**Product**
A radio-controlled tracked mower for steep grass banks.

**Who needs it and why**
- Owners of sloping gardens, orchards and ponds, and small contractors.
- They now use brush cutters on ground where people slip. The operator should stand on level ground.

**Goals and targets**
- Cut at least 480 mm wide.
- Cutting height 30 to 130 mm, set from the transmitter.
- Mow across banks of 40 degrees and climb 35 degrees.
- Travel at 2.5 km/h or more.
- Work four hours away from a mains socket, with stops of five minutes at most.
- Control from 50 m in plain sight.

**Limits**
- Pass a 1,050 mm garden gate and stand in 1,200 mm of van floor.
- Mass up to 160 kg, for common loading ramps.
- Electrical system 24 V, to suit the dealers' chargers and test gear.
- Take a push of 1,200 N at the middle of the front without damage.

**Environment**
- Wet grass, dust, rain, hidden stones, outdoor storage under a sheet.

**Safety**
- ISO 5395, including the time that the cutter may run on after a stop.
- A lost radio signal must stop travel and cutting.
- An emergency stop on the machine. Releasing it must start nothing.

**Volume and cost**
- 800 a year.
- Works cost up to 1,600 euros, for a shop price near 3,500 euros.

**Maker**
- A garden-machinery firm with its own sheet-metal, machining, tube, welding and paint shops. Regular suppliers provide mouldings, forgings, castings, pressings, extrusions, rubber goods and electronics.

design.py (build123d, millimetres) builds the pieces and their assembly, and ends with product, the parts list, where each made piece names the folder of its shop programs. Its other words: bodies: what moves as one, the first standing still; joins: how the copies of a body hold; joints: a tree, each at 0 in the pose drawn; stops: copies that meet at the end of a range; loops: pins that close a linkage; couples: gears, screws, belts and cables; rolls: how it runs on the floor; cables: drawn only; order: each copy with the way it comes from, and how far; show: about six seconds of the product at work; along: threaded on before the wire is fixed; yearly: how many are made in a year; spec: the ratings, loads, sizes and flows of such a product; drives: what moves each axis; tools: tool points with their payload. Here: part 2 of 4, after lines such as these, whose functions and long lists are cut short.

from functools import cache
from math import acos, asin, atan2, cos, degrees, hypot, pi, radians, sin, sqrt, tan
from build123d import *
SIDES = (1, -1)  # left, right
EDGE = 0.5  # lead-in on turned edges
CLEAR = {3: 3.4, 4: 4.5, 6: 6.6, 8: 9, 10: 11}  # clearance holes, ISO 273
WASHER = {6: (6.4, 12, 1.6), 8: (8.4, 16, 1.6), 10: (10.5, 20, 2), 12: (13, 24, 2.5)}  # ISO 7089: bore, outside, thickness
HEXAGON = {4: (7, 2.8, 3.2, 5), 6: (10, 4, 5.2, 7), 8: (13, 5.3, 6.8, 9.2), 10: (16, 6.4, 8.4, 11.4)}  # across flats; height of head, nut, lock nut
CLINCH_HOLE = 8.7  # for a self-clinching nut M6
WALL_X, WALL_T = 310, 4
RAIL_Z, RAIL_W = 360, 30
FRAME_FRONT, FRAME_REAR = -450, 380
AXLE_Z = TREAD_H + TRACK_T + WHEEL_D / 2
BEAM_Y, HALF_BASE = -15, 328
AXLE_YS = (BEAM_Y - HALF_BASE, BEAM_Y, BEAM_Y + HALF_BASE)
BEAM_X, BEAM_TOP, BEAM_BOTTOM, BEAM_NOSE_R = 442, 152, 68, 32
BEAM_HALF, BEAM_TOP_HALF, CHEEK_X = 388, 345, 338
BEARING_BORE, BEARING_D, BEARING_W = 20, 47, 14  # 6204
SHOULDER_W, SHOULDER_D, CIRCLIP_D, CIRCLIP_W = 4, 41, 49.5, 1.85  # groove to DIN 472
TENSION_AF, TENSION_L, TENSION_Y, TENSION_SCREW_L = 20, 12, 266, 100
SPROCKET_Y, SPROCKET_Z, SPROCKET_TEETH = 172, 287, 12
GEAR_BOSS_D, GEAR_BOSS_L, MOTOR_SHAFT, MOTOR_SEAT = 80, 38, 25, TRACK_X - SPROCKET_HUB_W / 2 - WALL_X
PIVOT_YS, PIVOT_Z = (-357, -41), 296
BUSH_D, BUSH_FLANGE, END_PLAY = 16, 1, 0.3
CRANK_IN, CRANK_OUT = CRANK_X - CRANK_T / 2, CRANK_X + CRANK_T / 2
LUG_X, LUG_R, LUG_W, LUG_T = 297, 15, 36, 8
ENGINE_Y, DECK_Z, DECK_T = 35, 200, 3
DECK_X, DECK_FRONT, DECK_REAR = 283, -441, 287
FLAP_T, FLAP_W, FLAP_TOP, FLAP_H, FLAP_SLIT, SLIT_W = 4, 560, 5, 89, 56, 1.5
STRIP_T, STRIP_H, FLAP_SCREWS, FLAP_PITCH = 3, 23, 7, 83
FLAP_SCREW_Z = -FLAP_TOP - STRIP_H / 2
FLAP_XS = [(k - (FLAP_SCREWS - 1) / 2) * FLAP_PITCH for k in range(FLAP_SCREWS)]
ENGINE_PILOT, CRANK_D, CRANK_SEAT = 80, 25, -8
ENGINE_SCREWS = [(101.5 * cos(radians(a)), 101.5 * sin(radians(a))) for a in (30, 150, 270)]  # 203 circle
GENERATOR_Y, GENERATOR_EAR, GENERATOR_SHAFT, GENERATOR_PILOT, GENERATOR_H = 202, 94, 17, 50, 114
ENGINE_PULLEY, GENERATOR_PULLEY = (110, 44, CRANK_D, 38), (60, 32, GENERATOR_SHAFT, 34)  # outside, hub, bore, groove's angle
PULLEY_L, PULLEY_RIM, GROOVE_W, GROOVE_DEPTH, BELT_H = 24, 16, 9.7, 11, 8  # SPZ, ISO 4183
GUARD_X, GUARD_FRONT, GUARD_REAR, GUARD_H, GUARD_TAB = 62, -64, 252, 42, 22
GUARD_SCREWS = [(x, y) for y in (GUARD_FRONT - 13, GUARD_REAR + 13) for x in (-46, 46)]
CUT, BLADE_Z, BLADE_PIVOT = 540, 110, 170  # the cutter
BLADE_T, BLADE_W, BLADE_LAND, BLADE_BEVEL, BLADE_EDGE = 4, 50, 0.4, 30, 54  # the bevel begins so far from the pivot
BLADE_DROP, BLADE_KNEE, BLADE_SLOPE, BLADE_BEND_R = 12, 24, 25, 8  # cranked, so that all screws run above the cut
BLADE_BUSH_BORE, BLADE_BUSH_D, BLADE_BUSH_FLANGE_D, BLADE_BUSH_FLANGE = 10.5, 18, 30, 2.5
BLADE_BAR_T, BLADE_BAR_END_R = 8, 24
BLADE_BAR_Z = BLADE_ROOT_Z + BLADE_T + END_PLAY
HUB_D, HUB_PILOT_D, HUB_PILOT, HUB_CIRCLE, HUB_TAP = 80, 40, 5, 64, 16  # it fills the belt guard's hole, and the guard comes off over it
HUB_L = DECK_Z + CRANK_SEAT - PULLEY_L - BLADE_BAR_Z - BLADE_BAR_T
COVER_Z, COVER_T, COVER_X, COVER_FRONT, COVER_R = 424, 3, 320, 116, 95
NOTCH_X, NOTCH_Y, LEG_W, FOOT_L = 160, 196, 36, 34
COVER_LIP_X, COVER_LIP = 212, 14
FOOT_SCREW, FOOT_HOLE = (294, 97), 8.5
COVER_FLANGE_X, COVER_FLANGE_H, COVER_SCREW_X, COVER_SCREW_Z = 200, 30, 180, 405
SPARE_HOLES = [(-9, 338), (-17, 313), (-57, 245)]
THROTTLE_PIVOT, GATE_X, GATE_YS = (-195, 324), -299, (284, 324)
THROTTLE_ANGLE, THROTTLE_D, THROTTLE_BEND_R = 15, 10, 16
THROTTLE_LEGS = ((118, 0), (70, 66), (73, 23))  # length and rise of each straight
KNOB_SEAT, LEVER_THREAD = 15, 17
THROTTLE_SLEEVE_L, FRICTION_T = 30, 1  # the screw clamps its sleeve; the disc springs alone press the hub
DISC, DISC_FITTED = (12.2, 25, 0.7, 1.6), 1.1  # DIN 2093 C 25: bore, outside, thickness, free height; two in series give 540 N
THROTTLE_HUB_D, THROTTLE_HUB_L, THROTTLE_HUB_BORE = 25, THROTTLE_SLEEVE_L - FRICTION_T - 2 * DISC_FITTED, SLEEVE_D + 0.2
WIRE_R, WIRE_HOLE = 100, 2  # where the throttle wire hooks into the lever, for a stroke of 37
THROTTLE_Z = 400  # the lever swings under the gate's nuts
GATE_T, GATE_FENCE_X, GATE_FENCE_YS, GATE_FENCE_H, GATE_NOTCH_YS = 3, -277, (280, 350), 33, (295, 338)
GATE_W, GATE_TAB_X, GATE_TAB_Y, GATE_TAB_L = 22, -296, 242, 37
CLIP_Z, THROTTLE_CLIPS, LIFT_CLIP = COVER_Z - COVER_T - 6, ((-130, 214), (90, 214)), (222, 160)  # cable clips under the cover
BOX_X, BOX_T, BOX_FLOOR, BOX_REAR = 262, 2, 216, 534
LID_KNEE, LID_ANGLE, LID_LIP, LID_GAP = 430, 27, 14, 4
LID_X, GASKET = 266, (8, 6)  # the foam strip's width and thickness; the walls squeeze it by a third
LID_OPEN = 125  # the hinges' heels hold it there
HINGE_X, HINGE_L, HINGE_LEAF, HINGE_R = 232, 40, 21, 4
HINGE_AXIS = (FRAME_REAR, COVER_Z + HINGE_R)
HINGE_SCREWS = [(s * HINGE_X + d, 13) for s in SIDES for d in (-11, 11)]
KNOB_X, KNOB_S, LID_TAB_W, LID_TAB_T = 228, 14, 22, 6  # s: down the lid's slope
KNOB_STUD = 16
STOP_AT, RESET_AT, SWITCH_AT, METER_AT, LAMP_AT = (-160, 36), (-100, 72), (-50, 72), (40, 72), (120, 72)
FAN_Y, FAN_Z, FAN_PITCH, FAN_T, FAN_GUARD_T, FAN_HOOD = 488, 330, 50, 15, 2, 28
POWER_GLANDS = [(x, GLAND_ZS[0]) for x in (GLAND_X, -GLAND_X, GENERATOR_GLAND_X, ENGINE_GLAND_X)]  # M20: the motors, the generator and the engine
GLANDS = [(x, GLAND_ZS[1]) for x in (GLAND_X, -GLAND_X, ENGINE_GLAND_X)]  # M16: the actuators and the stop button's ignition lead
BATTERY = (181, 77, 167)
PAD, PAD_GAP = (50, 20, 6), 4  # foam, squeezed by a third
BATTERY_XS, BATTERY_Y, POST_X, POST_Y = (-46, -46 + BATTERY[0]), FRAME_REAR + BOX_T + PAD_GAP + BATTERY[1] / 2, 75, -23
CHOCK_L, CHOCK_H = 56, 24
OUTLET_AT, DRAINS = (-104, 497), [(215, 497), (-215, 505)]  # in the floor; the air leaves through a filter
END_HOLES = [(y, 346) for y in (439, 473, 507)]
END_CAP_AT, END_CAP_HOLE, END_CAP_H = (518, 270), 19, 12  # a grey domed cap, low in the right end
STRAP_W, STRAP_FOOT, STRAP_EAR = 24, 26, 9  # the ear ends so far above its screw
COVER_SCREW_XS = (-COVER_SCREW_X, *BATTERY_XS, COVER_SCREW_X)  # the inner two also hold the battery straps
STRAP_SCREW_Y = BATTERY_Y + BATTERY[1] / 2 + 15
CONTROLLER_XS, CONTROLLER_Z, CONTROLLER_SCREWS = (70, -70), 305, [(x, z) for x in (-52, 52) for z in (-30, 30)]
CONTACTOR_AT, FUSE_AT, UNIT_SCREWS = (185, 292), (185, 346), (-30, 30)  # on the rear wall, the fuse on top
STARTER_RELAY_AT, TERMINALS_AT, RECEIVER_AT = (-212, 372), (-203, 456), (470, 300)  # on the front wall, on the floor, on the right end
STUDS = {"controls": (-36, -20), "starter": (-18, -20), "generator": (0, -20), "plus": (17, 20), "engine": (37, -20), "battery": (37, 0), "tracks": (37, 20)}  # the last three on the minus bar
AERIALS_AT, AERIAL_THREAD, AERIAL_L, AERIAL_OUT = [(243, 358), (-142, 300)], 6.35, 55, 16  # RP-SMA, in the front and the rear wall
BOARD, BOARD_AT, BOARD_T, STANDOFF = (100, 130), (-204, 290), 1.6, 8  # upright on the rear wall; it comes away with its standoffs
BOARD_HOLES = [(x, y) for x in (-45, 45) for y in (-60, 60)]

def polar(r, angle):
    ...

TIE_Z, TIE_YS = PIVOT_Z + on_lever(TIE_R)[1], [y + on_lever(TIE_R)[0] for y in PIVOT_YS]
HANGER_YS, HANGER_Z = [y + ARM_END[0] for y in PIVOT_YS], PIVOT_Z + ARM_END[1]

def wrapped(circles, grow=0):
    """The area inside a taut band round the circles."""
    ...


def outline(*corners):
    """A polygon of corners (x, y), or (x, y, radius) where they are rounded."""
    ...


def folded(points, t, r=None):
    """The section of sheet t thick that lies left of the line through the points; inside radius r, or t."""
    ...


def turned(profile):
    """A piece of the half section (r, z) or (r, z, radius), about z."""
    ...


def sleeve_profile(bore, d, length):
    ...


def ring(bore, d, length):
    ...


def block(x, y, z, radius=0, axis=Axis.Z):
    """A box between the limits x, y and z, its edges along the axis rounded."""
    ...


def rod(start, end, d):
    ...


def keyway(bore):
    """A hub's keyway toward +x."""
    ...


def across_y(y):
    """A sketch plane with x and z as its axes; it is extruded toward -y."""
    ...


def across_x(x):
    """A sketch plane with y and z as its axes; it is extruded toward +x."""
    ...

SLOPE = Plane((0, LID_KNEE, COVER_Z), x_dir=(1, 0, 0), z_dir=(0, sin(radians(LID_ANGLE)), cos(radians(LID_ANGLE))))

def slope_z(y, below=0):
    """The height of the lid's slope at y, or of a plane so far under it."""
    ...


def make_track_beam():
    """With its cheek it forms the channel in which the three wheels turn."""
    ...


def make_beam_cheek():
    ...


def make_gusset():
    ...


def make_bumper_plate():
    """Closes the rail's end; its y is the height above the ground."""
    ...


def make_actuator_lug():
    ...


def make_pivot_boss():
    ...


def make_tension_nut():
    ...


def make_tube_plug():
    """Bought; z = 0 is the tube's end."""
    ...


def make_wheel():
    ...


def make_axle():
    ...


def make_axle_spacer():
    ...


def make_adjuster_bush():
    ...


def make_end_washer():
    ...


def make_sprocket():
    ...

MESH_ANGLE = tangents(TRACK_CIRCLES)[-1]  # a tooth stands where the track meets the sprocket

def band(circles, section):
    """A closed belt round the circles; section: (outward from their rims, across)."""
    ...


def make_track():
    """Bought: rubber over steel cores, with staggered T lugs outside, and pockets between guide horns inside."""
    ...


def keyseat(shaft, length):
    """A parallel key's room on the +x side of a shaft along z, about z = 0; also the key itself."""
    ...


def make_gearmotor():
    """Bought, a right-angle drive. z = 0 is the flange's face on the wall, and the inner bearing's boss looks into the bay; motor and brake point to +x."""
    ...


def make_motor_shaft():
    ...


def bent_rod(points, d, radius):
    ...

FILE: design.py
def make_clamp_strip():
    with BuildPart() as part:
        with BuildSketch():
            RectangleRounded(FLAP_W, STRIP_H, 2)
            with Locations(*[(x, 0) for x in FLAP_XS]):
                Circle(CLEAR[6] / 2, mode=Mode.SUBTRACT)
        extrude(amount=STRIP_T)
    return part.part


def make_belt_guard():
    top, floor, bend = -DECK_T, -DECK_T - GUARD_H, 2 * BOX_T + 1
    with BuildPart() as part:
        with BuildSketch(across_x(bend - GUARD_X)):
            add(folded([(GUARD_FRONT - GUARD_TAB, top - BOX_T), (GUARD_FRONT, top - BOX_T), (GUARD_FRONT, floor), (GUARD_REAR, floor),
                        (GUARD_REAR, top - BOX_T), (GUARD_REAR + GUARD_TAB, top - BOX_T)], BOX_T))
        extrude(amount=2 * (GUARD_X - bend))
        with BuildSketch(across_y(GUARD_REAR - bend)):
            add(folded([(-GUARD_X, top - 1), (-GUARD_X, floor), (GUARD_X, floor), (GUARD_X, top - 1)], BOX_T))
        extrude(amount=GUARD_REAR - GUARD_FRONT - 2 * bend)
        with BuildSketch():
            Circle(HUB_D / 2 + 2)
            with Locations(*GUARD_SCREWS):
                Circle(CLEAR[6] / 2)
        extrude(amount=floor, mode=Mode.SUBTRACT)
    return part.part


def vee_width(depth, angle):
    return GROOVE_W - 2 * depth * tan(radians(angle / 2))


def pulley(d, hub, bore, angle):
    """z = 0 is the rim's outer face; the hub bears on the shaft's shoulder."""
    r, middle, floor = d / 2, PULLEY_RIM / 2, vee_width(GROOVE_DEPTH, angle)
    with BuildPart() as part:
        add(turned([(bore / 2 + EDGE, 0), (r - EDGE, 0), (r, EDGE), (r, middle - GROOVE_W / 2), (r - GROOVE_DEPTH, middle - floor / 2), (r - GROOVE_DEPTH, middle + floor / 2),
                    (r, middle + GROOVE_W / 2), (r, PULLEY_RIM - EDGE), (r - EDGE, PULLEY_RIM), (hub / 2, PULLEY_RIM), (hub / 2, PULLEY_L - EDGE), (hub / 2 - EDGE, PULLEY_L),
                    (bore / 2 + EDGE, PULLEY_L), (bore / 2, PULLEY_L - EDGE), (bore / 2, EDGE)]))
        extrude(keyway(bore), PULLEY_L, mode=Mode.SUBTRACT)
    return part.part


def make_engine_pulley():
    return pulley(*ENGINE_PULLEY)


def make_generator_pulley():
    return pulley(*GENERATOR_PULLEY)


def make_v_belt():
    """Bought. Its flanks close up as it bends, to suit each groove; it has their mean angle here"""
    inner = vee_width(BELT_H, (ENGINE_PULLEY[3] + GENERATOR_PULLEY[3]) / 2) / 2
    return band([(0, 0, ENGINE_PULLEY[0] / 2), (0, GENERATOR_Y, GENERATOR_PULLEY[0] / 2)], [(0, -GROOVE_W / 2), (-BELT_H, -inner), (-BELT_H, inner), (0, GROOVE_W / 2)])


HUB_PROFILE = [(CRANK_D / 2 + EDGE, -HUB_PILOT), (HUB_PILOT_D / 2 - EDGE, -HUB_PILOT), (HUB_PILOT_D / 2, EDGE - HUB_PILOT), (HUB_PILOT_D / 2, 0), (HUB_D / 2 - EDGE, 0), (HUB_D / 2, EDGE),
               (HUB_D / 2, HUB_L - EDGE), (HUB_D / 2 - EDGE, HUB_L), (CRANK_D / 2 + EDGE, HUB_L), (CRANK_D / 2, HUB_L - EDGE), (CRANK_D / 2, EDGE - HUB_PILOT)]


def make_blade_hub():
    """z = 0 is its face on the blade bar."""
    with BuildPart() as part:
        add(turned(HUB_PROFILE))
        extrude(keyway(CRANK_D), HUB_L, both=True, mode=Mode.SUBTRACT)
        for d, depth in ((8, HUB_TAP), (6.8, HUB_L)):  # M8, drilled through
            with BuildSketch():
                with PolarLocations(HUB_CIRCLE / 2, 4):
                    Circle(d / 2)
            extrude(amount=depth, mode=Mode.SUBTRACT)
    return part.part


def make_blade_bar():
    end = BLADE_BAR_END_R
    with BuildPart() as part:
        with BuildSketch():
            with BuildLine():
                for s in SIDES:  # each edge is an S of two arcs
                    ThreePointArc((s * BLADE_PIVOT, -s * end), (s * (BLADE_PIVOT + end), 0), (s * BLADE_PIVOT, s * end))
                    bow = ThreePointArc((s * BLADE_PIVOT, s * end), (s * 70, s * 51), (-s * 50, s * 37))
                    TangentArc(bow @ 1, (-s * BLADE_PIVOT, s * end), tangent=bow % 1)
            make_face()
            Circle(HUB_PILOT_D / 2 + 0.1, mode=Mode.SUBTRACT)
            with PolarLocations(HUB_CIRCLE / 2, 4):
                Circle(CLEAR[8] / 2, mode=Mode.SUBTRACT)
            with PolarLocations(BLADE_PIVOT, 2):
                Circle(10 / 2, mode=Mode.SUBTRACT)
        extrude(amount=BLADE_BAR_T)
    return part.part


def blade_outline():
    """About its pivot; the tip lies on the cutting circle."""
    with BuildSketch() as sketch:
        SlotCenterPoint((CUT / 4, 0), (0, 0), BLADE_W)
        with Locations((-BLADE_PIVOT, 0)):
            Circle(CUT / 2, mode=Mode.INTERSECT)
        Circle(BLADE_BUSH_D / 2 + 0.2, mode=Mode.SUBTRACT)
    return sketch.sketch


BLADE_FOOT = BLADE_KNEE + BLADE_DROP / tan(radians(BLADE_SLOPE))


def blade_blank():
    """z = 0 is the cutting plane."""
    with BuildPart() as part:
        with BuildSketch(Plane.XZ):
            add(folded([(-BLADE_W, BLADE_DROP), (BLADE_KNEE, BLADE_DROP), (BLADE_FOOT, 0), (CUT / 4, 0)], BLADE_T, BLADE_BEND_R))
        extrude(amount=BLADE_W, both=True)
        extrude(blade_outline(), 2 * BLADE_DROP, both=True, mode=Mode.INTERSECT)
    return part.part


def make_blade():
    with BuildPart() as part:
        add(blade_blank())
        with BuildSketch(across_x(BLADE_EDGE)):  # the leading edge's bevel
            add(outline((-BLADE_W / 2, BLADE_LAND), (-BLADE_W / 2 + BLADE_T / tan(radians(BLADE_BEVEL)), BLADE_LAND + BLADE_T), (-BLADE_W / 2, BLADE_LAND + BLADE_T)))
        extrude(amount=CUT / 4, mode=Mode.SUBTRACT)
    return part.part


BLADE_BUSH_L = BLADE_T + 2 * END_PLAY
BLADE_BUSH_PROFILE = [(BLADE_BUSH_BORE / 2, -BLADE_BUSH_FLANGE), (BLADE_BUSH_FLANGE_D / 2, -BLADE_BUSH_FLANGE), (BLADE_BUSH_FLANGE_D / 2, 0), (BLADE_BUSH_D / 2, 0),
                      (BLADE_BUSH_D / 2, BLADE_BUSH_L - EDGE), (BLADE_BUSH_D / 2 - EDGE, BLADE_BUSH_L), (BLADE_BUSH_BORE / 2, BLADE_BUSH_L)]


def make_blade_bush():
    """The screw clamps it to the bar, and leaves the blade free on it."""
    return turned(BLADE_BUSH_PROFILE)


def make_generator():
    """Bought, with its rectifier and regulator under the vented cap."""
    with BuildPart() as part:
        add(turned([(11.1, -6), (GENERATOR_PILOT / 2, -6), (GENERATOR_PILOT / 2, 0), (64, 0), (76, 8), (76, 34), (72, 34), (72, 58), (76, 58), (76, 90), (72, 90),
                    (72, GENERATOR_H, 8), (0, GENERATOR_H), (0, 20), (11.1, 20)]))
        with BuildSketch():
            add(wrapped([(-GENERATOR_EAR, 0, 13), (0, -20, 30), (GENERATOR_EAR, 0, 13), (0, 20, 30)]))
            Circle(20, mode=Mode.SUBTRACT)
            with Locations(*[(s * GENERATOR_EAR, 0) for s in SIDES]):
                Circle(8 / 2, mode=Mode.SUBTRACT)
        extrude(amount=14)
        with BuildSketch(Plane.XY.offset(GENERATOR_H)):
            with PolarLocations(42, 18):
                SlotOverall(32, 5)
        extrude(amount=-3, mode=Mode.SUBTRACT)
        add([rod((*polar(75, a), 20), (*polar(75, a), 86), 10) for a in (45, 135, 225, 315)])
        add(block((-96, -68), (-15, 15), (80, 108), 3, Axis.X))  # keyed socket
    return part.part


PULLEY_Z = CRANK_SEAT - PULLEY_L
CRANK_TIP = PULLEY_Z - HUB_L - HUB_PILOT + 2
CRANK_KEY, CRANK_KEY_Z = 56, -38


def unit_shaft(d, collar, tip, thread, key, key_z):
    """The shaft of the engine or the generator, with its shoulder, keyseat and end thread."""
    with BuildPart() as part:
        add(turned([(0, 19.9), (collar / 2, 19.9), (collar / 2, CRANK_SEAT), (d / 2, CRANK_SEAT), (d / 2, tip + 1), (d / 2 - 1, tip), (thread / 2, tip), (thread / 2, tip + 26), (0, tip + 26)]))
        add(Pos(0, 0, key_z) * keyseat(d, key), mode=Mode.SUBTRACT)
    return part.part


# ---------------------------------------------------------------- the bought engine's outside, in the deck's coordinates

# Each row: y, then x and z of the ridge, the top's edge, the foot of the upper band, the shoulder, the foot of the lower band and the hem.
SHROUD = [
    (-280, (0, 178), (36, 176), (43, 171), (47, 166), (50, 160), (48, 156)),
    (-250, (0, 205), (41, 197), (52, 186), (70, 180), (80, 168), (78, 162)),
    (-215, (0, 238), (52, 224), (66, 205), (104, 195), (120, 180), (118, 174)),
    (-180, (0, 264), (64, 251), (82, 226), (130, 207), (147, 187), (145, 180)),
    (-140, (0, 285), (72, 277), (97, 247), (142, 224), (160, 194), (159, 180)),
    (-97, (0, 300), (72, 297), (103, 261), (146, 238), (164, 203), (163, 176)),
    (-50, (0, 302), (76, 299), (106, 267), (148, 246), (165, 211), (164, 176)),
    (0, (0, 299), (78, 297), (106, 269), (148, 251), (164, 217), (163, 176)),
    (50, (0, 290), (74, 288), (103, 267), (145, 253), (159, 220), (158, 176)),
    (95, (0, 274), (64, 273), (96, 262), (134, 249), (147, 220), (146, 176)),
    (130, (0, 256), (50, 255), (76, 250), (104, 239), (114, 215), (113, 176)),
]
FUEL_CAP, STARTER, STARTER_MOTOR, OIL_FILLER = (84, 80, 270), (-118.5, -20, 271), (-140, -14), (-142, 72, 132)
CYLINDER_Z = 72
SEAM_W, SEAM_DEPTH = 1.6, 1.5
TOP_SEAMS = [[(54, -238), (72, -205), (105, -178), (150, -152)], [(76, -146), (150, -140)], [(24, -273), (50, -262), (64, -244)]]  # x and y: the cheek, the hood's joint, the nose
SIDE_SEAM = [(-138, 186), (-45, 188), (0, 208), (92, 211)]  # y and z: where the cover ends over the tank
ARCH, SCOOP_SCREW = [(-222, 140), (-222, 171), (-196, 186), (-156, 196), (-142, 178), (-142, 140)], (36, -148, 260)  # the arch clears muffler and air cleaner


def shroud_point(y, band, share):
    """A point on the shroud's left side at y, so far down from one crease to the next."""
    a, b = next(pair for pair in zip(SHROUD, SHROUD[1:]) if pair[1][0] >= y)
    creases = [Vector(a[k][0], a[0], a[k][1]) + Vector(b[k][0] - a[k][0], b[0] - a[0], b[k][1] - a[k][1]) * ((y - a[0]) / (b[0] - a[0])) for k in (band, band + 1)]
    return creases[0] + (creases[1] - creases[0]) * share


def perforations():
    """Diamond slots in the shroud's two bands on each side."""
    diamond, slots = extrude(outline((-6.5, 0), (0, -2.2), (6.5, 0), (0, 2.2)), 4, both=True, mode=Mode.PRIVATE), []
    for band_number, start, end in ((2, -132, 44), (4, -128, 84)):
        for row, share in enumerate((0.2, 0.4, 0.6, 0.8)):
            for y in range(start + 8 * (row % 2), end, 16):
                here = shroud_point(y, band_number, share)
                way = shroud_point(y + 1, band_number, share) - here
                normal = way.cross(shroud_point(y, band_number, 0) - here)
                for s in SIDES if not -72 < y < 24 else SIDES[:1]:
                    slots.append(Plane((s * here.X, y, here.Z), x_dir=(s * way.X, 1, way.Z), z_dir=(s * normal.X, normal.Y, normal.Z)) * diamond)
    return slots


def shroud_body(inset=0):
    half = lambda row: [(max(x - inset, 0), z - inset) for x, z in row]
    return Solid.make_loft([Wire.make_polygon([(x, y, z) for x, z in half(row)] + [(-x, y, z) for x, z in reversed(half(row)[1:])]) for y, *row in SHROUD])


def shroud_seams():
    strip = lambda line: outline(*[(u, v - SEAM_W / 2) for u, v in line], *[(u, v + SEAM_W / 2) for u, v in reversed(line)])
    with BuildPart() as part:
        for s in SIDES:
            for line in TOP_SEAMS:
                extrude(Plane.XY.offset(178) * strip([(s * x, y) for x, y in line]), 130)
            extrude(across_x(s * 120) * strip(SIDE_SEAM), s * 60)
        add(shroud_body(SEAM_DEPTH), mode=Mode.SUBTRACT)
    return part.part


def make_engine_shroud():
    def both_sides(z, half):
        return Plane.XY.offset(z) * outline(*half, *[(-x, *rest) for x, *rest in reversed(half) if x])

    hollows = [rod(FUEL_CAP, Vector(FUEL_CAP) + (0, 0, 60), 70), rod((*STARTER_MOTOR, 140), (*STARTER_MOTOR, 226), 76), rod(Vector(OIL_FILLER), Vector(OIL_FILLER) + (0, 0, 38), 40),
               block((-140, -88), (-56, 8), (254, 320), 14), block((-25, 25), (-274, -260), (178, 220), 4)]
    for s in SIDES:  # scoops
        hollows.append(extrude(Plane.XY.offset(260) * outline((s * 8, -180, 2), (s * 62, -162, 4), (s * 66, -122, 8), (s * 26, -134, 12)), 60, mode=Mode.PRIVATE))
        hollows += [extrude(across_x(s * 100) * outline(*ARCH), s * 80, mode=Mode.PRIVATE), Pos(s * SCOOP_SCREW[0], *SCOOP_SCREW[1:]) * Pos(0, 0, -3) * ring(7, 11, 4)]
    badge = lambda w: [(0, -106 + w, 30), (60 - w, -94 + w, 10), (73 - w, -34, 10), (66 - w, -10 + w, 10)]
    seams = shroud_seams()
    grille = [rod((x, y, 306), (x, y, 312), 6.5) for k, y in enumerate(range(-44, 40, 9)) for x in range(-50 + 5 * (k % 2), 51, 10) if hypot(x, y + 4) < 44]
    with BuildPart() as part:
        add(shroud_body())
        add(seams, mode=Mode.SUBTRACT)
        add([extrude(both_sides(146, [(156, -140), (160, -20), (153, 50), (140, 95), (108, 127)]), 38, mode=Mode.PRIVATE),  # skirt round the fan and the tank
             extrude(both_sides(286, badge(0)), 17.5, mode=Mode.PRIVATE)])
        add(extrude(both_sides(302.3, badge(3)), 2, mode=Mode.PRIVATE), mode=Mode.SUBTRACT)  # leaves the badge's rim
        add([Solid.make_loft([both_sides(z, [(22 + w, -56 - w, 10), (58 + w, -14 - w, 10), (60 + w, 42 + w, 10)]).wire() for z, w in ((276, 12), (309, 0))], ruled=True),
             rod(Vector(FUEL_CAP) - (0, 0, 34), FUEL_CAP, 62)])
        add(hollows + grille + [rod((s * 51, 2, 304), (s * 51, 2, 312), 9) for s in SIDES] + perforations(), mode=Mode.SUBTRACT)
    return part.part


def make_engine_block():
    with BuildPart() as part:
        add(turned([(16.1, -6), (ENGINE_PILOT / 2, -6), (ENGINE_PILOT / 2, 0), (62, 0), (62, 8), (100, 8), (104, 48), (110, 48), (110, 58), (104, 58), (100, 112, 6), (122, 120), (122, 146),
                    (0, 146), (0, 20), (16.1, 20)]))
        add([rod((x, y, 0), (x, y, 48), 28) for x, y in ENGINE_SCREWS])
        add([rod((*polar(108, a), 44), (*polar(108, a), 66), 15) for a in (0, 60, 120, 180, 225, 315)])
        add([block((-32, 32), (-262, -80), (CYLINDER_Z - 32, CYLINDER_Z + 32), 12, Axis.Y), block((-36, 50), (-266, -228), (CYLINDER_Z - 46, CYLINDER_Z + 62), 8, Axis.Y)])
        add([block((-36, 48), (y, y + 3), (CYLINDER_Z - 48, CYLINDER_Z + 60), 10, Axis.Y) for y in range(-222, -120, 9)])
        add([block((-36, 52), (-276, -230), (z, z + 3)) for z in (120, 127, 134, 141)] + [block((-20, 36), (-270, -230), (120, 144))])
        add([rod((30, -215, CYLINDER_Z + 14), (96, -215, CYLINDER_Z + 14), 32), rod((74, -215, CYLINDER_Z - 34), (74, -215, CYLINDER_Z + 10), 40)])  # carburettor and bowl
        add([rod((-30, -240, CYLINDER_Z + 20), (-58, -240, CYLINDER_Z + 20), 30), rod((-92, 40, 70), (*OIL_FILLER[:2], 104), 20), rod((*OIL_FILLER[:2], 92), OIL_FILLER, 24)])  # exhaust port, oil filler
        add([rod((*STARTER_MOTOR, 96), (*STARTER_MOTOR, 112), 76), block((STARTER_MOTOR[0], -90), (-40, 12), (96, 112))])  # starter's pad
        add(rod((*STARTER_MOTOR, 112), (*STARTER_MOTOR, 150), 68), mode=Mode.SUBTRACT)
        add([rod((x, y, 0), (x, y, 24), 8) for x, y in ENGINE_SCREWS], mode=Mode.SUBTRACT)
    return part.part


def make_valve_cover():
    with BuildPart() as part:
        add(block((-35, 49), (-270, -266), (CYLINDER_Z - 44, CYLINDER_Z + 44), 10, Axis.Y))
        for y, width in ((-270, 74), (-286, 66)):
            with BuildSketch(across_y(y)):
                with Locations((7, CYLINDER_Z)):
                    RectangleRounded(width, width + 4, 14)
        loft(ruled=True)
        add([rod((7 + x, -270, CYLINDER_Z + z), (7 + x, -275, CYLINDER_Z + z), 9) for x in (-36, 36) for z in (-38, 38)])
        with BuildSketch(across_y(-281)):  # pressed step
            add(outline((-40, CYLINDER_Z + 14), (-6, CYLINDER_Z + 14, 8), (18, CYLINDER_Z + 27, 8), (54, CYLINDER_Z + 27), (54, CYLINDER_Z + 46), (-40, CYLINDER_Z + 46)))
        extrude(amount=6, mode=Mode.SUBTRACT)
    return part.part


def make_muffler():
    with BuildPart() as part:
        add(block((-166, -58), (-290, -182), (52, 146), 14, None))
    return part.part


def make_muffler_guard():
    x, y, z = (-176, -50), (-300, -172), (44, 156)
    with BuildPart() as part:
        add(block(x, y, z, 10, None))
        add([block((x[0] + 2, x[1] + 2), (y[0] + 2, y[1] - 2), (z[0] - 2, z[1] - 2), 8, None)], mode=Mode.SUBTRACT)
        slots = [block((u, u + 26), (y[0] - 1, y[0] + 4), (v, v + 12)) for u in range(-166, -70, 29) for v in range(56, 140, 17)]
        slots += [block((x[0] - 1, x[0] + 4), (u, u + 49), (v, v + 10)) for u in (-287, -234) for v in range(56, 140, 17)]
        slots += [block((u, u + 10), (v, v + 48), (z[1] - 4, z[1] + 1), 4) for u in range(-152, -60, 19) for v in (-286, -233)]
        add(slots, mode=Mode.SUBTRACT)
        add([rod((u, v, 146), (u, v, 160), 11) for u, v in ((-150, -274), (-150, -198))])
    return part.part


def make_air_cleaner():
    with BuildPart() as part:
        add([block((96, 176), (-270, -152), (58, 166), 12, Axis.X), block((170, 180), (-275, -148), (53, 171), 16, Axis.X), block((176, 200), (-271, -152), (57, 167), 10, None)])
        add([rod((132, -268, 144), (132, -288, 144), 42), *[block((160, 190), (y, y + 14), (165, 174), 2) for y in (-248, -190)]])
        add([rod((132, -262, 144), (132, -289, 144), 33), block((106, 158), (-272, -266), (68, 112), 6, Axis.Y)], mode=Mode.SUBTRACT)
        add([block((164, 186), (y + 4, y + 10), (171.5, 175)) for y in (-248, -190)], mode=Mode.SUBTRACT)  # the latches' slots
        with BuildSketch(across_x(174)):  # the lid's seam
            with Locations((-211.5, 112)):
                Rectangle(130, 118.4)
                RectangleRounded(124, 115, 14.5, mode=Mode.SUBTRACT)
        extrude(amount=SEAM_W, mode=Mode.SUBTRACT)
    return part.part


def make_fuel_cap():
    with BuildPart() as part:
        add(turned([(0, 0), (29, 0), (29, 24, 5), (0, 26)]))
        with BuildSketch():
            with PolarLocations(32, 10):
                Circle(5)
        extrude(amount=17, mode=Mode.SUBTRACT)
    return part.part


def make_oil_cap():
    return turned([(0, 0), (14, 0), (14, 26, 4), (0, 26)])


def make_starter_motor():
    return turned([(0, 112), (30, 112, 6), (33, 160), (33, 205, 14), (0, 205)])


def make_starter_handle():
    """The stem points to +x, the bow stands across it."""
    with BuildPart() as part:
        with BuildSketch(Plane.XZ):
            with BuildLine():
                Polyline((-34, 16), (-24, 8), (28, 6), (28, -6), (-24, -8), (-34, -16))
                ThreePointArc((-34, -16), (-33, -36), (-28, -54))
                Line((-28, -54), (-37, -56))
                ThreePointArc((-37, -56), (-48, 0), (-37, 56))
                Line((-37, 56), (-28, 54))
                ThreePointArc((-28, 54), (-33, 36), (-34, 16))
            make_face()
        extrude(amount=7, both=True)
    return part.part


# ---------------------------------------------------------------- cover and throttle

def make_cover():
    bend, under = 2 * COVER_T, COVER_Z - COVER_T
    front, rear = COVER_FRONT + bend, FRAME_REAR - bend
    half = [(COVER_FLANGE_X, rear), (COVER_FLANGE_X, rear - 4), (COVER_FLANGE_X + 4, rear - 4), (COVER_FLANGE_X + 4, FRAME_REAR - 2), (COVER_X, FRAME_REAR - 2, COVER_R),
            (COVER_X, front), (COVER_LIP_X, front), (COVER_LIP_X, front + 4), (NOTCH_X, front + 4, 36), (NOTCH_X, NOTCH_Y, 8)]
    with BuildPart() as part:
        with BuildSketch(Plane.XY.offset(under)):
            add(outline(*half, *[(-x, *rest) for x, *rest in reversed(half)]))
        extrude(amount=COVER_T)
        with BuildSketch(across_x(-COVER_FLANGE_X)):  # flange against the box
            add(folded([(FRAME_REAR, COVER_Z - COVER_FLANGE_H), (FRAME_REAR, COVER_Z), (rear - 1, COVER_Z)], COVER_T))
        extrude(amount=2 * COVER_FLANGE_X)
        for s in SIDES:  # front lips, which run on into legs and feet
            with BuildSketch(across_x(s * COVER_X)):
                add(folded([(front + 1, COVER_Z), (COVER_FRONT, COVER_Z), (COVER_FRONT, COVER_Z - COVER_LIP)], COVER_T))
            extrude(amount=-s * (COVER_X - COVER_LIP_X))
            with BuildSketch(across_x(s * (FOOT_SCREW[0] + LEG_W / 2))):
                add(folded([(COVER_FRONT, COVER_Z - COVER_LIP), (COVER_FRONT, RAIL_Z + COVER_T), (FOOT_SCREW[1], RAIL_Z + COVER_T)], COVER_T))
            extrude(amount=-s * LEG_W)
            with BuildSketch(Plane.XY.offset(RAIL_Z)):
                with Locations((s * FOOT_SCREW[0], FOOT_SCREW[1] - (FOOT_L - LEG_W) / 4)):
                    RectangleRounded(LEG_W, FOOT_L - 6, 10)
            extrude(amount=COVER_T)
        with BuildSketch(Plane.XY.offset(COVER_Z)):
            with Locations(THROTTLE_PIVOT, *[(GATE_X, y) for y in GATE_YS], *[(s * FOOT_SCREW[0], FOOT_SCREW[1]) for s in SIDES]):
                Circle(CLEAR[8] / 2)
            with Locations(*SPARE_HOLES):
                Circle(CLEAR[6] / 2)
            with Locations(*[(x, HINGE_AXIS[0] - y) for x, y in HINGE_SCREWS]):
                Circle(CLEAR[4] / 2)
        extrude(amount=RAIL_Z - COVER_Z, mode=Mode.SUBTRACT)
        with Locations(*[Plane((x, FRAME_REAR, COVER_SCREW_Z), z_dir=(0, 1, 0)) for x in COVER_SCREW_XS]):
            Hole(CLINCH_HOLE / 2, COVER_T)
    return part.part


def throttle_path():
    """The lever's corners, from the hub's surface outward along +x."""
    points = [Vector(THROTTLE_HUB_D / 2, 0, 0)]
    for length, rise in THROTTLE_LEGS:
        points.append(points[-1] + Vector(cos(radians(rise)), 0, sin(radians(rise))) * length)
    return points


def make_throttle_lever():
    with BuildPart() as part:
        add(bent_rod(throttle_path(), THROTTLE_D, THROTTLE_BEND_R))
        with Locations((WIRE_R, 0, 0)):
            Hole(WIRE_HOLE / 2)
    return part.part


def make_throttle_hub():
    return turned(sleeve_profile(THROTTLE_HUB_BORE, THROTTLE_HUB_D, THROTTLE_HUB_L))


def make_disc_spring():
    """Bought, and drawn as fitted; its rim stands on z = 0."""
    bore, outside, t, _ = DISC
    return turned([(outside / 2, 0), (outside / 2, t), (bore / 2, DISC_FITTED), (bore / 2, DISC_FITTED - t)])


GATE_Z = COVER_Z - COVER_T
CABLE_STOP = Plane((GATE_TAB_X, GATE_TAB_Y, THROTTLE_Z - THROTTLE_D / 2), x_dir=(1, 0, 0), z_dir=(0, -1, 0))


def make_throttle_gate():
    """Screwed under the cover. The notch in its fence ends the lever's travel, and its tab holds the cable's adjuster."""
    half, bend, (front, rear) = GATE_W / 2, 2 * GATE_T, GATE_FENCE_YS
    root, edge, outer = GATE_TAB_Y + 4 * GATE_T, GATE_FENCE_X - bend - 2, GATE_X - half
    with BuildPart() as part:
        with BuildSketch(Plane.XY.offset(GATE_Z)):
            add(outline((GATE_TAB_X - half, root), (edge, root), (edge, rear), (edge - 5, rear), (outer, GATE_YS[1] + 2, 8), (outer, front)))
            with Locations(*[(GATE_X, y) for y in GATE_YS]):
                Circle(CLEAR[8] / 2, mode=Mode.SUBTRACT)
        extrude(amount=-GATE_T)
        with BuildSketch(across_y(rear)):  # fence
            add(folded([(GATE_FENCE_X, GATE_Z - GATE_FENCE_H), (GATE_FENCE_X, GATE_Z), (edge, GATE_Z)], GATE_T))
        extrude(amount=rear - front)
        add(block((GATE_FENCE_X - bend, GATE_FENCE_X + 1), GATE_NOTCH_YS, (GATE_Z - 2 * GATE_FENCE_H, THROTTLE_Z + THROTTLE_D / 2 + 1), 2, Axis.X), mode=Mode.SUBTRACT)
        with BuildSketch(across_x(GATE_TAB_X - half)):  # tab
            add(folded([(root, GATE_Z), (GATE_TAB_Y, GATE_Z), (GATE_TAB_Y, GATE_Z - GATE_TAB_L)], GATE_T))
        extrude(amount=GATE_W)
        with Locations(CABLE_STOP):
            Hole(CLEAR[6] / 2, GATE_T)
    return part.part


CABLE_ADJUSTER = (8, 10, 25)  # across flats, head, thread


def make_cable_adjuster():
    """Bought: a hollow screw, in whose head the throttle cable's sleeve ends."""
    flats, head, length = CABLE_ADJUSTER
    with BuildPart() as part:
        add([hexagon(flats, head), turned([*shank(6, length), (0, 0)])])
        add([rod((0, 0, -length), (0, 0, head), 2.5), rod((0, 0, 2), (0, 0, head), 5.2)], mode=Mode.SUBTRACT)
    return part.part


def make_cable_clip():
    """Bought; z = 0 is its adhesive face, and the cable runs along x."""
    height = COVER_Z - COVER_T - CLIP_Z
    with BuildPart() as part:
        add([block((-10, 10), (-10, 10), (0, 1.5), 2), block((-4, 4), (-4, 4), (0, height + 4), 1, Axis.X)])
        add([rod((-4, 0, height), (4, 0, height), 5), block((-4, 4), (-1.8, 1.8), (height, height + 4))], mode=Mode.SUBTRACT)
    return part.part


def make_lever_knob():
    return turned([(THROTTLE_D / 2, 0), (8, 0), (12.5, 46, 7), (0, 48), (0, LEVER_THREAD + 3), (THROTTLE_D / 2, LEVER_THREAD + 3)])


# ---------------------------------------------------------------- electrical box

BOX_INNER = BOX_X - BOX_T
BATTERY_TOP = BOX_FLOOR + BOX_T + BATTERY[2]
STRAP_Z = BATTERY_TOP + PAD_GAP

def make_box_tray():
    with BuildPart() as part:
        with BuildSketch(Plane.YZ):
            add(folded([(FRAME_REAR, COVER_Z - BOX_T - LID_GAP), (FRAME_REAR, BOX_FLOOR), (BOX_REAR, BOX_FLOOR), (BOX_REAR, slope_z(BOX_REAR - BOX_T / 2, BOX_T + LID_GAP))], BOX_T))
        extrude(amount=BOX_INNER, both=True)
        with BuildSketch(across_y(FRAME_REAR + BOX_T)):
            with Locations(*GLANDS):
                Circle(16.5 / 2)
            with Locations(*POWER_GLANDS):
                Circle(20.5 / 2)
            with Locations(*[(STARTER_RELAY_AT[0] + u, STARTER_RELAY_AT[1]) for u in UNIT_SCREWS]):
                Circle(CLEAR[4] / 2)
            with Locations(AERIALS_AT[0]):
                Circle(CLEAR[6] / 2)
            with Locations(*[(x, COVER_SCREW_Z) for x in COVER_SCREW_XS]):
                Circle(CLEAR[6] / 2)
        extrude(amount=BOX_T, mode=Mode.SUBTRACT)
        with BuildSketch(across_y(BOX_REAR)):
            with Locations(*rear_wall_screws()):
                Circle(CLEAR[4] / 2)
            with Locations(AERIALS_AT[1]):
                Circle(CLEAR[6] / 2)
            with Locations(*[(BOARD_AT[0] + x, BOARD_AT[1] + y) for x, y in BOARD_HOLES]):
                Circle(CLEAR[3] / 2)
        extrude(amount=BOX_T, mode=Mode.SUBTRACT)
        with BuildSketch(Plane.XY.offset(BOX_FLOOR)):
            with Locations(*[(x, STRAP_SCREW_Y) for x in BATTERY_XS], *DRAINS):
                Circle(CLEAR[6] / 2)
            with Locations(*[(TERMINALS_AT[0] + u, TERMINALS_AT[1]) for u in UNIT_SCREWS]):
                Circle(CLEAR[4] / 2)
            with Locations(OUTLET_AT):
                add(grille())
        extrude(amount=BOX_T, mode=Mode.SUBTRACT)
    return part.part


def grille():
    """The holes behind a filter hood, and those of its screws."""
    with BuildSketch() as sketch:
        with GridLocations(FAN_PITCH, FAN_PITCH, 2, 2):
            Circle(CLEAR[4] / 2)
        for r, count in ((13, 8), (23, 14)):
            with PolarLocations(r, count):
                Circle(3)
    return sketch.sketch


def rear_wall_screws():
    return [(x + u, CONTROLLER_Z + v) for x in CONTROLLER_XS for u, v in CONTROLLER_SCREWS] + [(x + u, z) for x, z in (CONTACTOR_AT, FUSE_AT) for u in UNIT_SCREWS]


def under_lid(below, front=FRAME_REAR, radius=()):
    """The line that runs so far under the lid's top: its front end, its knee and its rear end."""
    return [(front, COVER_Z - below), (LID_KNEE - below * tan(radians(LID_ANGLE / 2)), COVER_Z - below, *radius), (BOX_REAR, slope_z(BOX_REAR, below))]


def box_end_outline():
    return outline(*under_lid(BOX_T + LID_GAP), (BOX_REAR, BOX_FLOOR, 2 * BOX_T), (FRAME_REAR, BOX_FLOOR, 2 * BOX_T))


def make_box_end_left():
    """The fan blows in through it and along the controllers; the air leaves through the floor."""
    with BuildPart() as part:
        with BuildSketch(Plane.YZ):
            add(box_end_outline())
            with Locations((FAN_Y, FAN_Z)):
                add(grille(), mode=Mode.SUBTRACT)
        extrude(amount=BOX_T / 2, both=True)
    return part.part


def make_box_end_right():
    with BuildPart() as part:
        with BuildSketch(Plane.YZ):
            add(box_end_outline())
            with Locations(*END_HOLES):
                Circle(CLEAR[6] / 2, mode=Mode.SUBTRACT)
            with Locations(END_CAP_AT):
                Circle(END_CAP_HOLE / 2, mode=Mode.SUBTRACT)
        extrude(amount=BOX_T / 2, both=True)
    return part.part


def make_lid_tab():
    reach = BOX_INNER - KNOB_X
    with BuildPart() as part:
        with BuildSketch():
            add(outline((reach, -LID_TAB_W / 2), (reach, LID_TAB_W / 2), (-11, LID_TAB_W / 2, 6), (-11, -LID_TAB_W / 2, 6)))
            Circle(6 / 2, mode=Mode.SUBTRACT)
        extrude(amount=-LID_TAB_T)
    return part.part


def make_lid():
    rear = BOX_REAR + BOX_T + 1.5
    with BuildPart() as part:
        with BuildSketch(Plane.YZ):
            add(folded([(rear, slope_z(rear) - LID_LIP), (rear, slope_z(rear)), (LID_KNEE, COVER_Z), (FRAME_REAR - 0.5, COVER_Z)], BOX_T))
        extrude(amount=LID_X, both=True)
        with BuildSketch(SLOPE):
            with Locations(STOP_AT):
                Circle(22.5 / 2)  # IEC 60947-5-1
            with Locations(LAMP_AT, RESET_AT):
                Circle(16.5 / 2)
            with Locations(SWITCH_AT):
                Rectangle(19.4, 13.1)
            with Locations(METER_AT):
                Rectangle(45.6, 26.6)
            with Locations(*[(s * KNOB_X, KNOB_S) for s in SIDES]):
                Circle(CLEAR[6] / 2)
        extrude(amount=-BOX_T, mode=Mode.SUBTRACT)
        with Locations(*[(x, HINGE_AXIS[0] + y, COVER_Z) for x, y in HINGE_SCREWS]):
            Hole(CLEAR[4] / 2, BOX_T)
    return part.part


def make_lid_gasket():
    """Bought strip, stuck round the lid's underside; drawn unsqueezed."""
    width, thickness = GASKET
    outer, front = BOX_X + (width - BOX_T) / 2, FRAME_REAR + 0.1
    with BuildPart() as part:
        with BuildSketch(Plane.YZ):
            add(outline(*under_lid(BOX_T, front, (BOX_T,)), *reversed(under_lid(BOX_T + thickness, front))))
        extrude(amount=outer, both=True)
        add(block((width - outer, outer - width), (front + width, BOX_REAR - width), (BOX_FLOOR, COVER_Z)), mode=Mode.SUBTRACT)
    return part.part


def make_hole_plug():
    """Bought; z = 0 is the wall's outer face."""
    r = CLEAR[6] / 2
    return turned([(0, -5), (r - 0.8, -5), (r + 0.5, -BOX_T), (r, -BOX_T), (r, 0), (r + 1, 0), (r + 0.5, 0.8), (0, 0.8)])


def make_end_cap():
    """Bought; z = 0 is the wall's outer face."""
    r = END_CAP_HOLE / 2
    return turned([(0, -5), (r - 0.8, -5), (r + 0.5, -BOX_T), (r, -BOX_T), (r, 0), (r + 4, 0), (r + 4, END_CAP_H, 7), (0, END_CAP_H)])


def make_battery_strap():
    """Its ear is screwed to the box's front wall and its foot to the floor, so that the battery can't tip backward."""
    front, back, floor = FRAME_REAR + BOX_T, BATTERY_Y + BATTERY[1] / 2, BOX_FLOOR + BOX_T
    with BuildPart() as part:
        with BuildSketch(Plane.YZ):
            add(folded([(front, COVER_SCREW_Z + STRAP_EAR), (front, STRAP_Z), (back, STRAP_Z), (back, floor), (back + STRAP_FOOT, floor)], BOX_T))
        extrude(amount=STRAP_W / 2, both=True)
        with BuildSketch(Plane.XY.offset(floor)):  # the slot lets it be set to the battery
            with Locations((0, STRAP_SCREW_Y)):
                SlotCenterToCenter(3, CLEAR[6], rotation=90)
        extrude(amount=BOX_T, mode=Mode.SUBTRACT)
        with Locations(Plane((0, front + BOX_T, COVER_SCREW_Z), z_dir=(0, 1, 0))):
            Hole(CLEAR[6] / 2, BOX_T)
    return part.part


def make_battery_chock():
    with BuildPart() as part:
        with BuildSketch(Plane.YZ):
            add(outline((-CHOCK_L / 2, 0), (CHOCK_L / 2, 0), (CHOCK_L / 2, CHOCK_H, 6), (-CHOCK_L / 2, CHOCK_H, 6)))
        extrude(amount=WALL_T / 2, both=True)
    return part.part


def make_battery_pad():
    """Bought, and drawn unsqueezed; z = 0 is its adhesive face."""
    return block((-PAD[0] / 2, PAD[0] / 2), (-PAD[1] / 2, PAD[1] / 2), (0, PAD[2]))


def make_control_board():
    with BuildPart() as part:
        with BuildSketch():
            Rectangle(*BOARD)
            with Locations(*BOARD_HOLES):
                Circle(3.2 / 2, mode=Mode.SUBTRACT)
        extrude(amount=BOARD_T)
    return part.part


def make_battery():
    x, y, z = BATTERY[0] / 2, BATTERY[1] / 2, BATTERY[2]
    with BuildPart() as part:
        add(block((-x, x), (-y, y), (0, z), 3, None))
        add([block((s * 60, s * (x + 1)), (-y - 1, -8), (z - 12, z + 1)) for s in SIDES], mode=Mode.SUBTRACT)
        add([rod((s * POST_X, POST_Y, z - 12), (s * POST_X, POST_Y, z - 2), 14) for s in SIDES])
    return part.part


def wall_unit(shapes, screws):
    """A bought unit that stands on z = 0 with tapped M4 holes in its foot."""
    with BuildPart() as part:
        add(shapes)
        add([rod((x, y, 0), (x, y, 8), 4) for x, y in screws], mode=Mode.SUBTRACT)
    return part.part


def make_controller():
    fins = [block((x, x + 2), (-26, 38), (26, 36)) for x in range(-58, 58, 8)]
    return wall_unit([block((-60, 60), (-40, 40), (0, 26), 3), block((-45, 45), (-52, -40), (4, 22)), *fins], CONTROLLER_SCREWS)


def make_contactor():
    studs = [rod((x, 0, 44), (x, 0, 54), 8) for x in (-11, 11)]
    return wall_unit([block((-37, 37), (-12, 12), (0, 9), 4), rod((0, 0, 0), (0, 0, 44), 44), *studs], [(x, 0) for x in UNIT_SCREWS])


def make_fuse_holder():
    return wall_unit([block((-40, 40), (-14, 14), (0, 12), 4), block((-26, 26), (-11, 11), (12, 28), 3), *[rod((x, 0, 12), (x, 0, 22), 8) for x in (-33, 33)]], [(x, 0) for x in UNIT_SCREWS])


def make_terminal_block():
    """Three fuses lead from the plus bar to their studs; the minus bar lies behind a rib."""
    fuses = [block((STUDS[way][0] - 6, STUDS[way][0] + 6), (-9, 9), (20, 27), 1) for way in ("controls", "starter", "generator")]
    bars = [block((-44, 23), (14, 26), (20, 23)), block((31, 43), (-27, 27), (20, 23)), block((26, 28), (-30, 30), (20, 32))]
    return wall_unit([block((-50, 50), (-30, 30), (0, 20), 4), *fuses, *bars, *[rod((x, y, 20), (x, y, 32), 6) for x, y in STUDS.values()]], [(x, 0) for x in UNIT_SCREWS])


def make_receiver():
    return block((-13, 13), (-24, 24), (0, 15), 2)


def make_aerial():
    """Bought, on its bulkhead socket; z = 0 is the wall's outer face, and the whip stands along y."""
    with BuildPart() as part:
        add(turned([*shank(AERIAL_THREAD, 9), (5, 0), (5, AERIAL_OUT + 6, 3), (0, AERIAL_OUT + 6)]))
        add(Plane((0, 0, AERIAL_OUT), z_dir=(0, 1, 0)) * turned([(0, 0), (4.5, 0), (3.5, AERIAL_L, 2), (0, AERIAL_L)]))
    return part.part


FAN_SCREWS = [(x * FAN_PITCH / 2, y * FAN_PITCH / 2) for x in SIDES for y in SIDES]


def make_fan():
    with BuildPart() as part:
        with BuildSketch():
            RectangleRounded(60, 60, 4)
            Circle(28, mode=Mode.SUBTRACT)
            Circle(13)
            with PolarLocations(20, 7):
                Rectangle(20, 3, rotation=25)
            with Locations(*FAN_SCREWS):
                Circle(4.3 / 2, mode=Mode.SUBTRACT)
        extrude(amount=FAN_T)
    return part.part


def make_fan_guard():
    with BuildPart() as part:
        with BuildSketch():
            RectangleRounded(66, 66, 8)
            with Locations(*FAN_SCREWS):
                Circle(CLEAR[4] / 2, mode=Mode.SUBTRACT)
        extrude(amount=FAN_GUARD_T)
        add(turned([(0, FAN_GUARD_T), (29, FAN_GUARD_T), (28.5, FAN_HOOD, 3), (0, FAN_HOOD)]))
        add(rod((0, 0, 0), (0, 0, FAN_HOOD - 3), 52), mode=Mode.SUBTRACT)
        add([block((-sqrt(24 ** 2 - y ** 2) + 2, sqrt(24 ** 2 - y ** 2) - 2), (y - 2, y + 2), (FAN_HOOD - 4, FAN_HOOD + 1)) for y in range(-18, 19, 6)], mode=Mode.SUBTRACT)
    return part.part


def hinge_leaf(way, knuckles):
    """One leaf of a stop hinge along x; its underside is z = 0. Heels on the lid's knuckles land on the other leaf."""
    with BuildPart() as part:
        add(block((-HINGE_L / 2, HINGE_L / 2), (way * (HINGE_R + 0.3), way * HINGE_LEAF), (0, 2)))
        for a, b in knuckles:
            add([rod((a, 0, HINGE_R), (b, 0, HINGE_R), 2 * HINGE_R), block((a, b), (0, way * (HINGE_R + 1)), (0, 2))])
            if way > 0:
                add(Pos(0, 0, HINGE_R) * Rot(-LID_OPEN, 0, 0) * block((a, b), (-2 * HINGE_R, 0), (2 - HINGE_R, 1)))
        add([rod((x, way * HINGE_SCREWS[0][1], 0), (x, way * HINGE_SCREWS[0][1], 2), CLEAR[4]) for x in (-11, 11)], mode=Mode.SUBTRACT)
        if way < 0:
            add(rod((-HINGE_L / 2, 0, HINGE_R), (HINGE_L / 2, 0, HINGE_R), 3.9))
        else:
            add(rod((-HINGE_L / 2, 0, HINGE_R), (HINGE_L / 2, 0, HINGE_R), 4), mode=Mode.SUBTRACT)
    return part.part


def make_star_knob():
    with BuildPart() as part:
        add(turned([(0, -KNOB_STUD), (3, -KNOB_STUD), (3, 0), (7, 0), (7, 10), (20, 12), (20, 22, 3), (0, 23)]))
        with BuildSketch():
            with PolarLocations(23, 7):
                Circle(6)
        extrude(amount=24, mode=Mode.SUBTRACT)
    return part.part


def snap_in(w, h, depth, rim, front):
    """A panel instrument, its face on z = 0, with a barb on each short side."""
    with BuildPart() as part:
        add([block((-w / 2, w / 2), (-h / 2, h / 2), (-depth, 0)), block((-rim[0] / 2, rim[0] / 2), (-rim[1] / 2, rim[1] / 2), (0, 2)), *front])
        with BuildSketch(Plane.XZ):
            for s in SIDES:
                add(outline((s * w / 2, -BOX_T), (s * (w / 2 + 0.8), -BOX_T), (s * w / 2, -BOX_T - 6)))
        extrude(amount=3, both=True)
    return part.part


def make_main_switch():
    return snap_in(19, 12.7, 17, (21, 15), [block((-8, 8), (-5, 5), (2, 5))])


def make_voltmeter():
    return snap_in(45.2, 26.2, 18, (48, 29), [block((-19, 19), (-9, 9), (2, 2.5))])


def make_lamp():
    return turned([(0, -24), (8, -24), (8, 0), (10, 0), (10, 7, 4), (0, 7)])


def make_reset_button():
    return turned([(0, -24), (8, -24), (8, 0), (10, 0), (10, 3, 1), (6.5, 3), (6.5, 4.5, 1), (0, 4.5)])


def make_stop_collar():
    return turned([(0, -14), (11, -14), (11, 0), (15, 0), (15, 4), (13.5, 4), (13.5, 14), (0, 14)])


def make_stop_button():
    return turned([(0, 14), (12, 14), (12, 22), (20, 25), (20, 31, 3), (0, 35)])


def make_stop_contacts():
    return turned([(11, 0), (16, 0), (16, 42, 2), (0, 42), (0, 14), (11, 14)])


# ---------------------------------------------------------------- standard parts

def shank(d, length):
    edge = min(0.6, 0.12 * d)
    return [(0, -length), (d / 2 - edge, -length), (d / 2, edge - length), (d / 2, 0)]


def socket(head, height, key, depth):
    with BuildPart() as part:
        add(turned(head))
        with BuildSketch(Plane.XY.offset(height)):
            RegularPolygon(key / 2, 6, major_radius=False)
        extrude(amount=-depth, mode=Mode.SUBTRACT)
    return part.part


@cache
def cap_screw(d, length):
    head, key = {3: (5.5, 2.5), 4: (7, 3), 6: (10, 5), 8: (13, 6), 10: (16, 8)}[d]
    return socket([*shank(d, length), (head / 2, 0), (head / 2, 0.9 * d), (head / 2 - 0.09 * d, d), (0, d)], d, key, 0.55 * d)


@cache
def button_screw(d, length):
    head, height, key = {4: (7.6, 2.2, 2.5), 6: (10.5, 3.3, 4)}[d]
    return socket([*shank(d, length), (head / 2, 0), (head / 2, 0.15 * height), (0.45 * head, 0.4 * height), (0.22 * head, height), (0, height)], height, key, 0.6 * height)


def hexagon(flats, height):
    with BuildPart() as part:
        with BuildSketch():
            RegularPolygon(flats / 2, 6, major_radius=False)
        extrude(amount=height)
        edge = flats * 0.06
        add(turned([(0, 0), (flats / 2, 0), (flats * 0.6, edge * 1.3), (flats * 0.6, height - edge * 1.3), (flats / 2, height), (0, height)]), mode=Mode.INTERSECT)
    return part.part


@cache
def hex_screw(d, length, head=None):
    with BuildPart() as part:
        add([hexagon(*(head or HEXAGON[d][:2])), turned([*shank(d, length), (0, 0)])])
    return part.part


@cache
def nut(d, size=None):
    flats, height = size or HEXAGON[d][::2]
    with BuildPart() as part:
        add(hexagon(flats, height))
        Hole(d / 2)
    return part.part


@cache
def lock_nut(d):
    flats, _, height, overall = HEXAGON[d]
    with BuildPart() as part:
        add([nut(d), turned([(d / 2, height), (0.47 * flats, height), (0.4 * flats, overall), (d / 2, overall)])])
    return part.part


@cache
def washer(d):
    return ring(*WASHER[d])


def make_clinch_nut():
    return turned([(3, -0.9), (CLINCH_HOLE / 2, -0.9), (CLINCH_HOLE / 2, 0), (5.5, 0), (5.5, 4), (3, 4)])


def make_clinch_stud():
    return turned([(0, 0), (3, 0), (3, 14.4), (2.4, 15), (0, 15)])


def make_gland():
    with BuildPart() as part:
        add([hexagon(19, 3.5), turned([(5, -8), (8, -8), (8, 0), (7.6, 3.5), (7.6, 5.5), (10.6, 5.5), (10.6, 19), (7.6, 25), (5, 25)])])
        Hole(5)
    return part.part


def make_power_gland():
    with BuildPart() as part:
        add([hexagon(27, 4), turned([(6.5, -9), (10, -9), (10, 0), (10, 6), (13.5, 6), (13.5, 22), (10, 29), (6.5, 29)])])
        Hole(6.5)
    return part.part


def make_circlip():
    with BuildPart() as part:
        with BuildSketch():
            Circle(CIRCLIP_D / 2)
            with Locations((1, 0)):
                Circle(21.3, mode=Mode.SUBTRACT)
            with Locations((24, 0)):
                Rectangle(10, 12, mode=Mode.SUBTRACT)
        extrude(amount=1.75)
    return part.part


# ---------------------------------------------------------------- places

def facing(point, way, x=None):
    """A place whose z points that way."""
    return Location(Plane(point, x_dir=x or ((0, 1, 0) if way[0] and not way[1] else (1, 0, 0)), z_dir=way))


def outward(side, x, y, z):
    return facing((side * x, y, z), (side, 0, 0))


def inward(side, x, y, z):
    return facing((side * x, y, z), (-side, 0, 0))


def down(x, y, z):
    return facing((x, y, z), (0, 0, -1))


def on_slope(x, s, height=0):
    return Location(SLOPE) * Pos(x, s, height)


def under_slope(x, s):
    return on_slope(x, s, -BOX_T) * Rot(180, 0, 0)


def on_sprocket(side, x):
    return facing((side * x, SPROCKET_Y, SPROCKET_Z), (side, 0, 0), (0, cos(MESH_ANGLE), sin(MESH_ANGLE)))


def on_rear_wall(x, z):
    return facing((x, BOX_REAR - BOX_T, z), (0, -1, 0))


def on_board(x=0, y=0, height=0):
    """On the control board's standoffs, so far out from the rear wall."""
    return on_rear_wall(*BOARD_AT) * Pos(x, y, height)


def mirrored_hand(side):
    """Turns a piece that is symmetric about its own xy plane over for the right side."""
    return Rot(0, 90 - 90 * side, 0)


DECK = Pos(0, ENGINE_Y, DECK_Z)
WHEELS = [(s, y) for s in SIDES for y in AXLE_YS]
ADJUSTERS = [(s, end, face) for face in (1, -1) for s in SIDES for end in (-1, 1)]  # outside the beam, then inside the cheek, which keeps the axle square
ADJUSTER_FACES = {1: BEAM_X, -1: CHEEK_X - WALL_T}
PIVOTS = [(s, y) for s in SIDES for y in PIVOT_YS]
HANGERS = [(s, y) for s in SIDES for y in HANGER_YS]
LIP = facing((0, ENGINE_Y + DECK_FRONT, DECK_Z + FLAP_SCREW_Z), (0, -1, 0))
BLADES = [Pos(0, ENGINE_Y, 0) * Rot(0, 0, a) * Pos(BLADE_PIVOT, 0, 0) for a in (0, 180)]
THROTTLE = Pos(*THROTTLE_PIVOT, THROTTLE_Z) * Rot(0, 0, 180 + THROTTLE_ANGLE)
CRANK_HUBS = [(s, y, z) for s in SIDES for y, z in ((PIVOT_YS[0], PIVOT_Z), (PIVOT_YS[1], PIVOT_Z), (TIE_YS[1], TIE_Z))]
THROTTLE_FOOT = GATE_Z - THROTTLE_SLEEVE_L
HUB_Z = BLADE_BAR_Z + BLADE_BAR_T
CHOCK_XS = [x + s * (BATTERY[0] / 2 + PAD_GAP) for s, x in zip(SIDES, reversed(BATTERY_XS))]  # their inner faces
PADS = [*[facing((x + s * PAD[0], FRAME_REAR + BOX_T, BOX_FLOOR + BATTERY[2] / 2), (0, 1, 0), (0, 0, 1)) for x in BATTERY_XS for s in SIDES],
        *[facing((x, BATTERY_Y, BOX_FLOOR + BOX_T + CHOCK_H - PAD[1] / 2), (-s, 0, 0)) for s, x in zip(SIDES, CHOCK_XS)],
        *[facing((x, BATTERY_Y, STRAP_Z), (0, 0, -1), (0, 1, 0)) for x in BATTERY_XS]]
CLIPS = [*[down(x, y, COVER_Z - COVER_T) for x, y in THROTTLE_CLIPS], *[down(s * LIFT_CLIP[0], LIFT_CLIP[1], COVER_Z - COVER_T) * Rot(0, 0, 90) for s in SIDES]]
SLEEVE_END = Location(CABLE_STOP) * Pos(0, 0, 9)  # under the adjuster's head, in the middle of its travel
T8, T10 = WASHER[8][2], WASHER[10][2]
NUT8 = HEXAGON[8][2]
LUG_FACE, ROD_FACE = LUG_X - LUG_T / 2, CRANK_OUT + 2 * NUT8  # where the eyes' sleeves bear


def on_adjuster(side, end, face, y):
    """On a tension screw's axis, y from the beam's middle, looking toward that middle."""
    return facing((side * (ADJUSTER_FACES[face] + face * TENSION_AF / 2), BEAM_Y + end * y, AXLE_Z), (0, -end, 0), (0, 0, 1))


def on_axle_end(side, end, face, out):
    return outward(side * face, face * ADJUSTER_FACES[face] + out, BEAM_Y + end * HALF_BASE, AXLE_Z)


if __name__ == "__main__":
    cheek, chock, plug, contactor = make_beam_cheek(), make_battery_chock(), make_tube_plug(), make_contactor()
    beam, gusset, bumper_plate, lug, boss, tension_nut = make_track_beam(), make_gusset(), make_bumper_plate(), make_actuator_lug(), make_pivot_boss(), make_tension_nut()
    lid_tab, track, wheel, axle, spacer, adjuster = make_lid_tab(), make_track(), make_wheel(), make_axle(), make_axle_spacer(), make_adjuster_bush()
    inner_ring, outer_ring, circlip = ring(BEARING_BORE, 28.6, BEARING_W), ring(29, BEARING_D, BEARING_W), make_circlip()
    gearmotor, motor_shaft, sprocket, sprocket_key, end_washer = make_gearmotor(), make_motor_shaft(), make_sprocket(), keyseat(MOTOR_SHAFT, 32), make_end_washer()
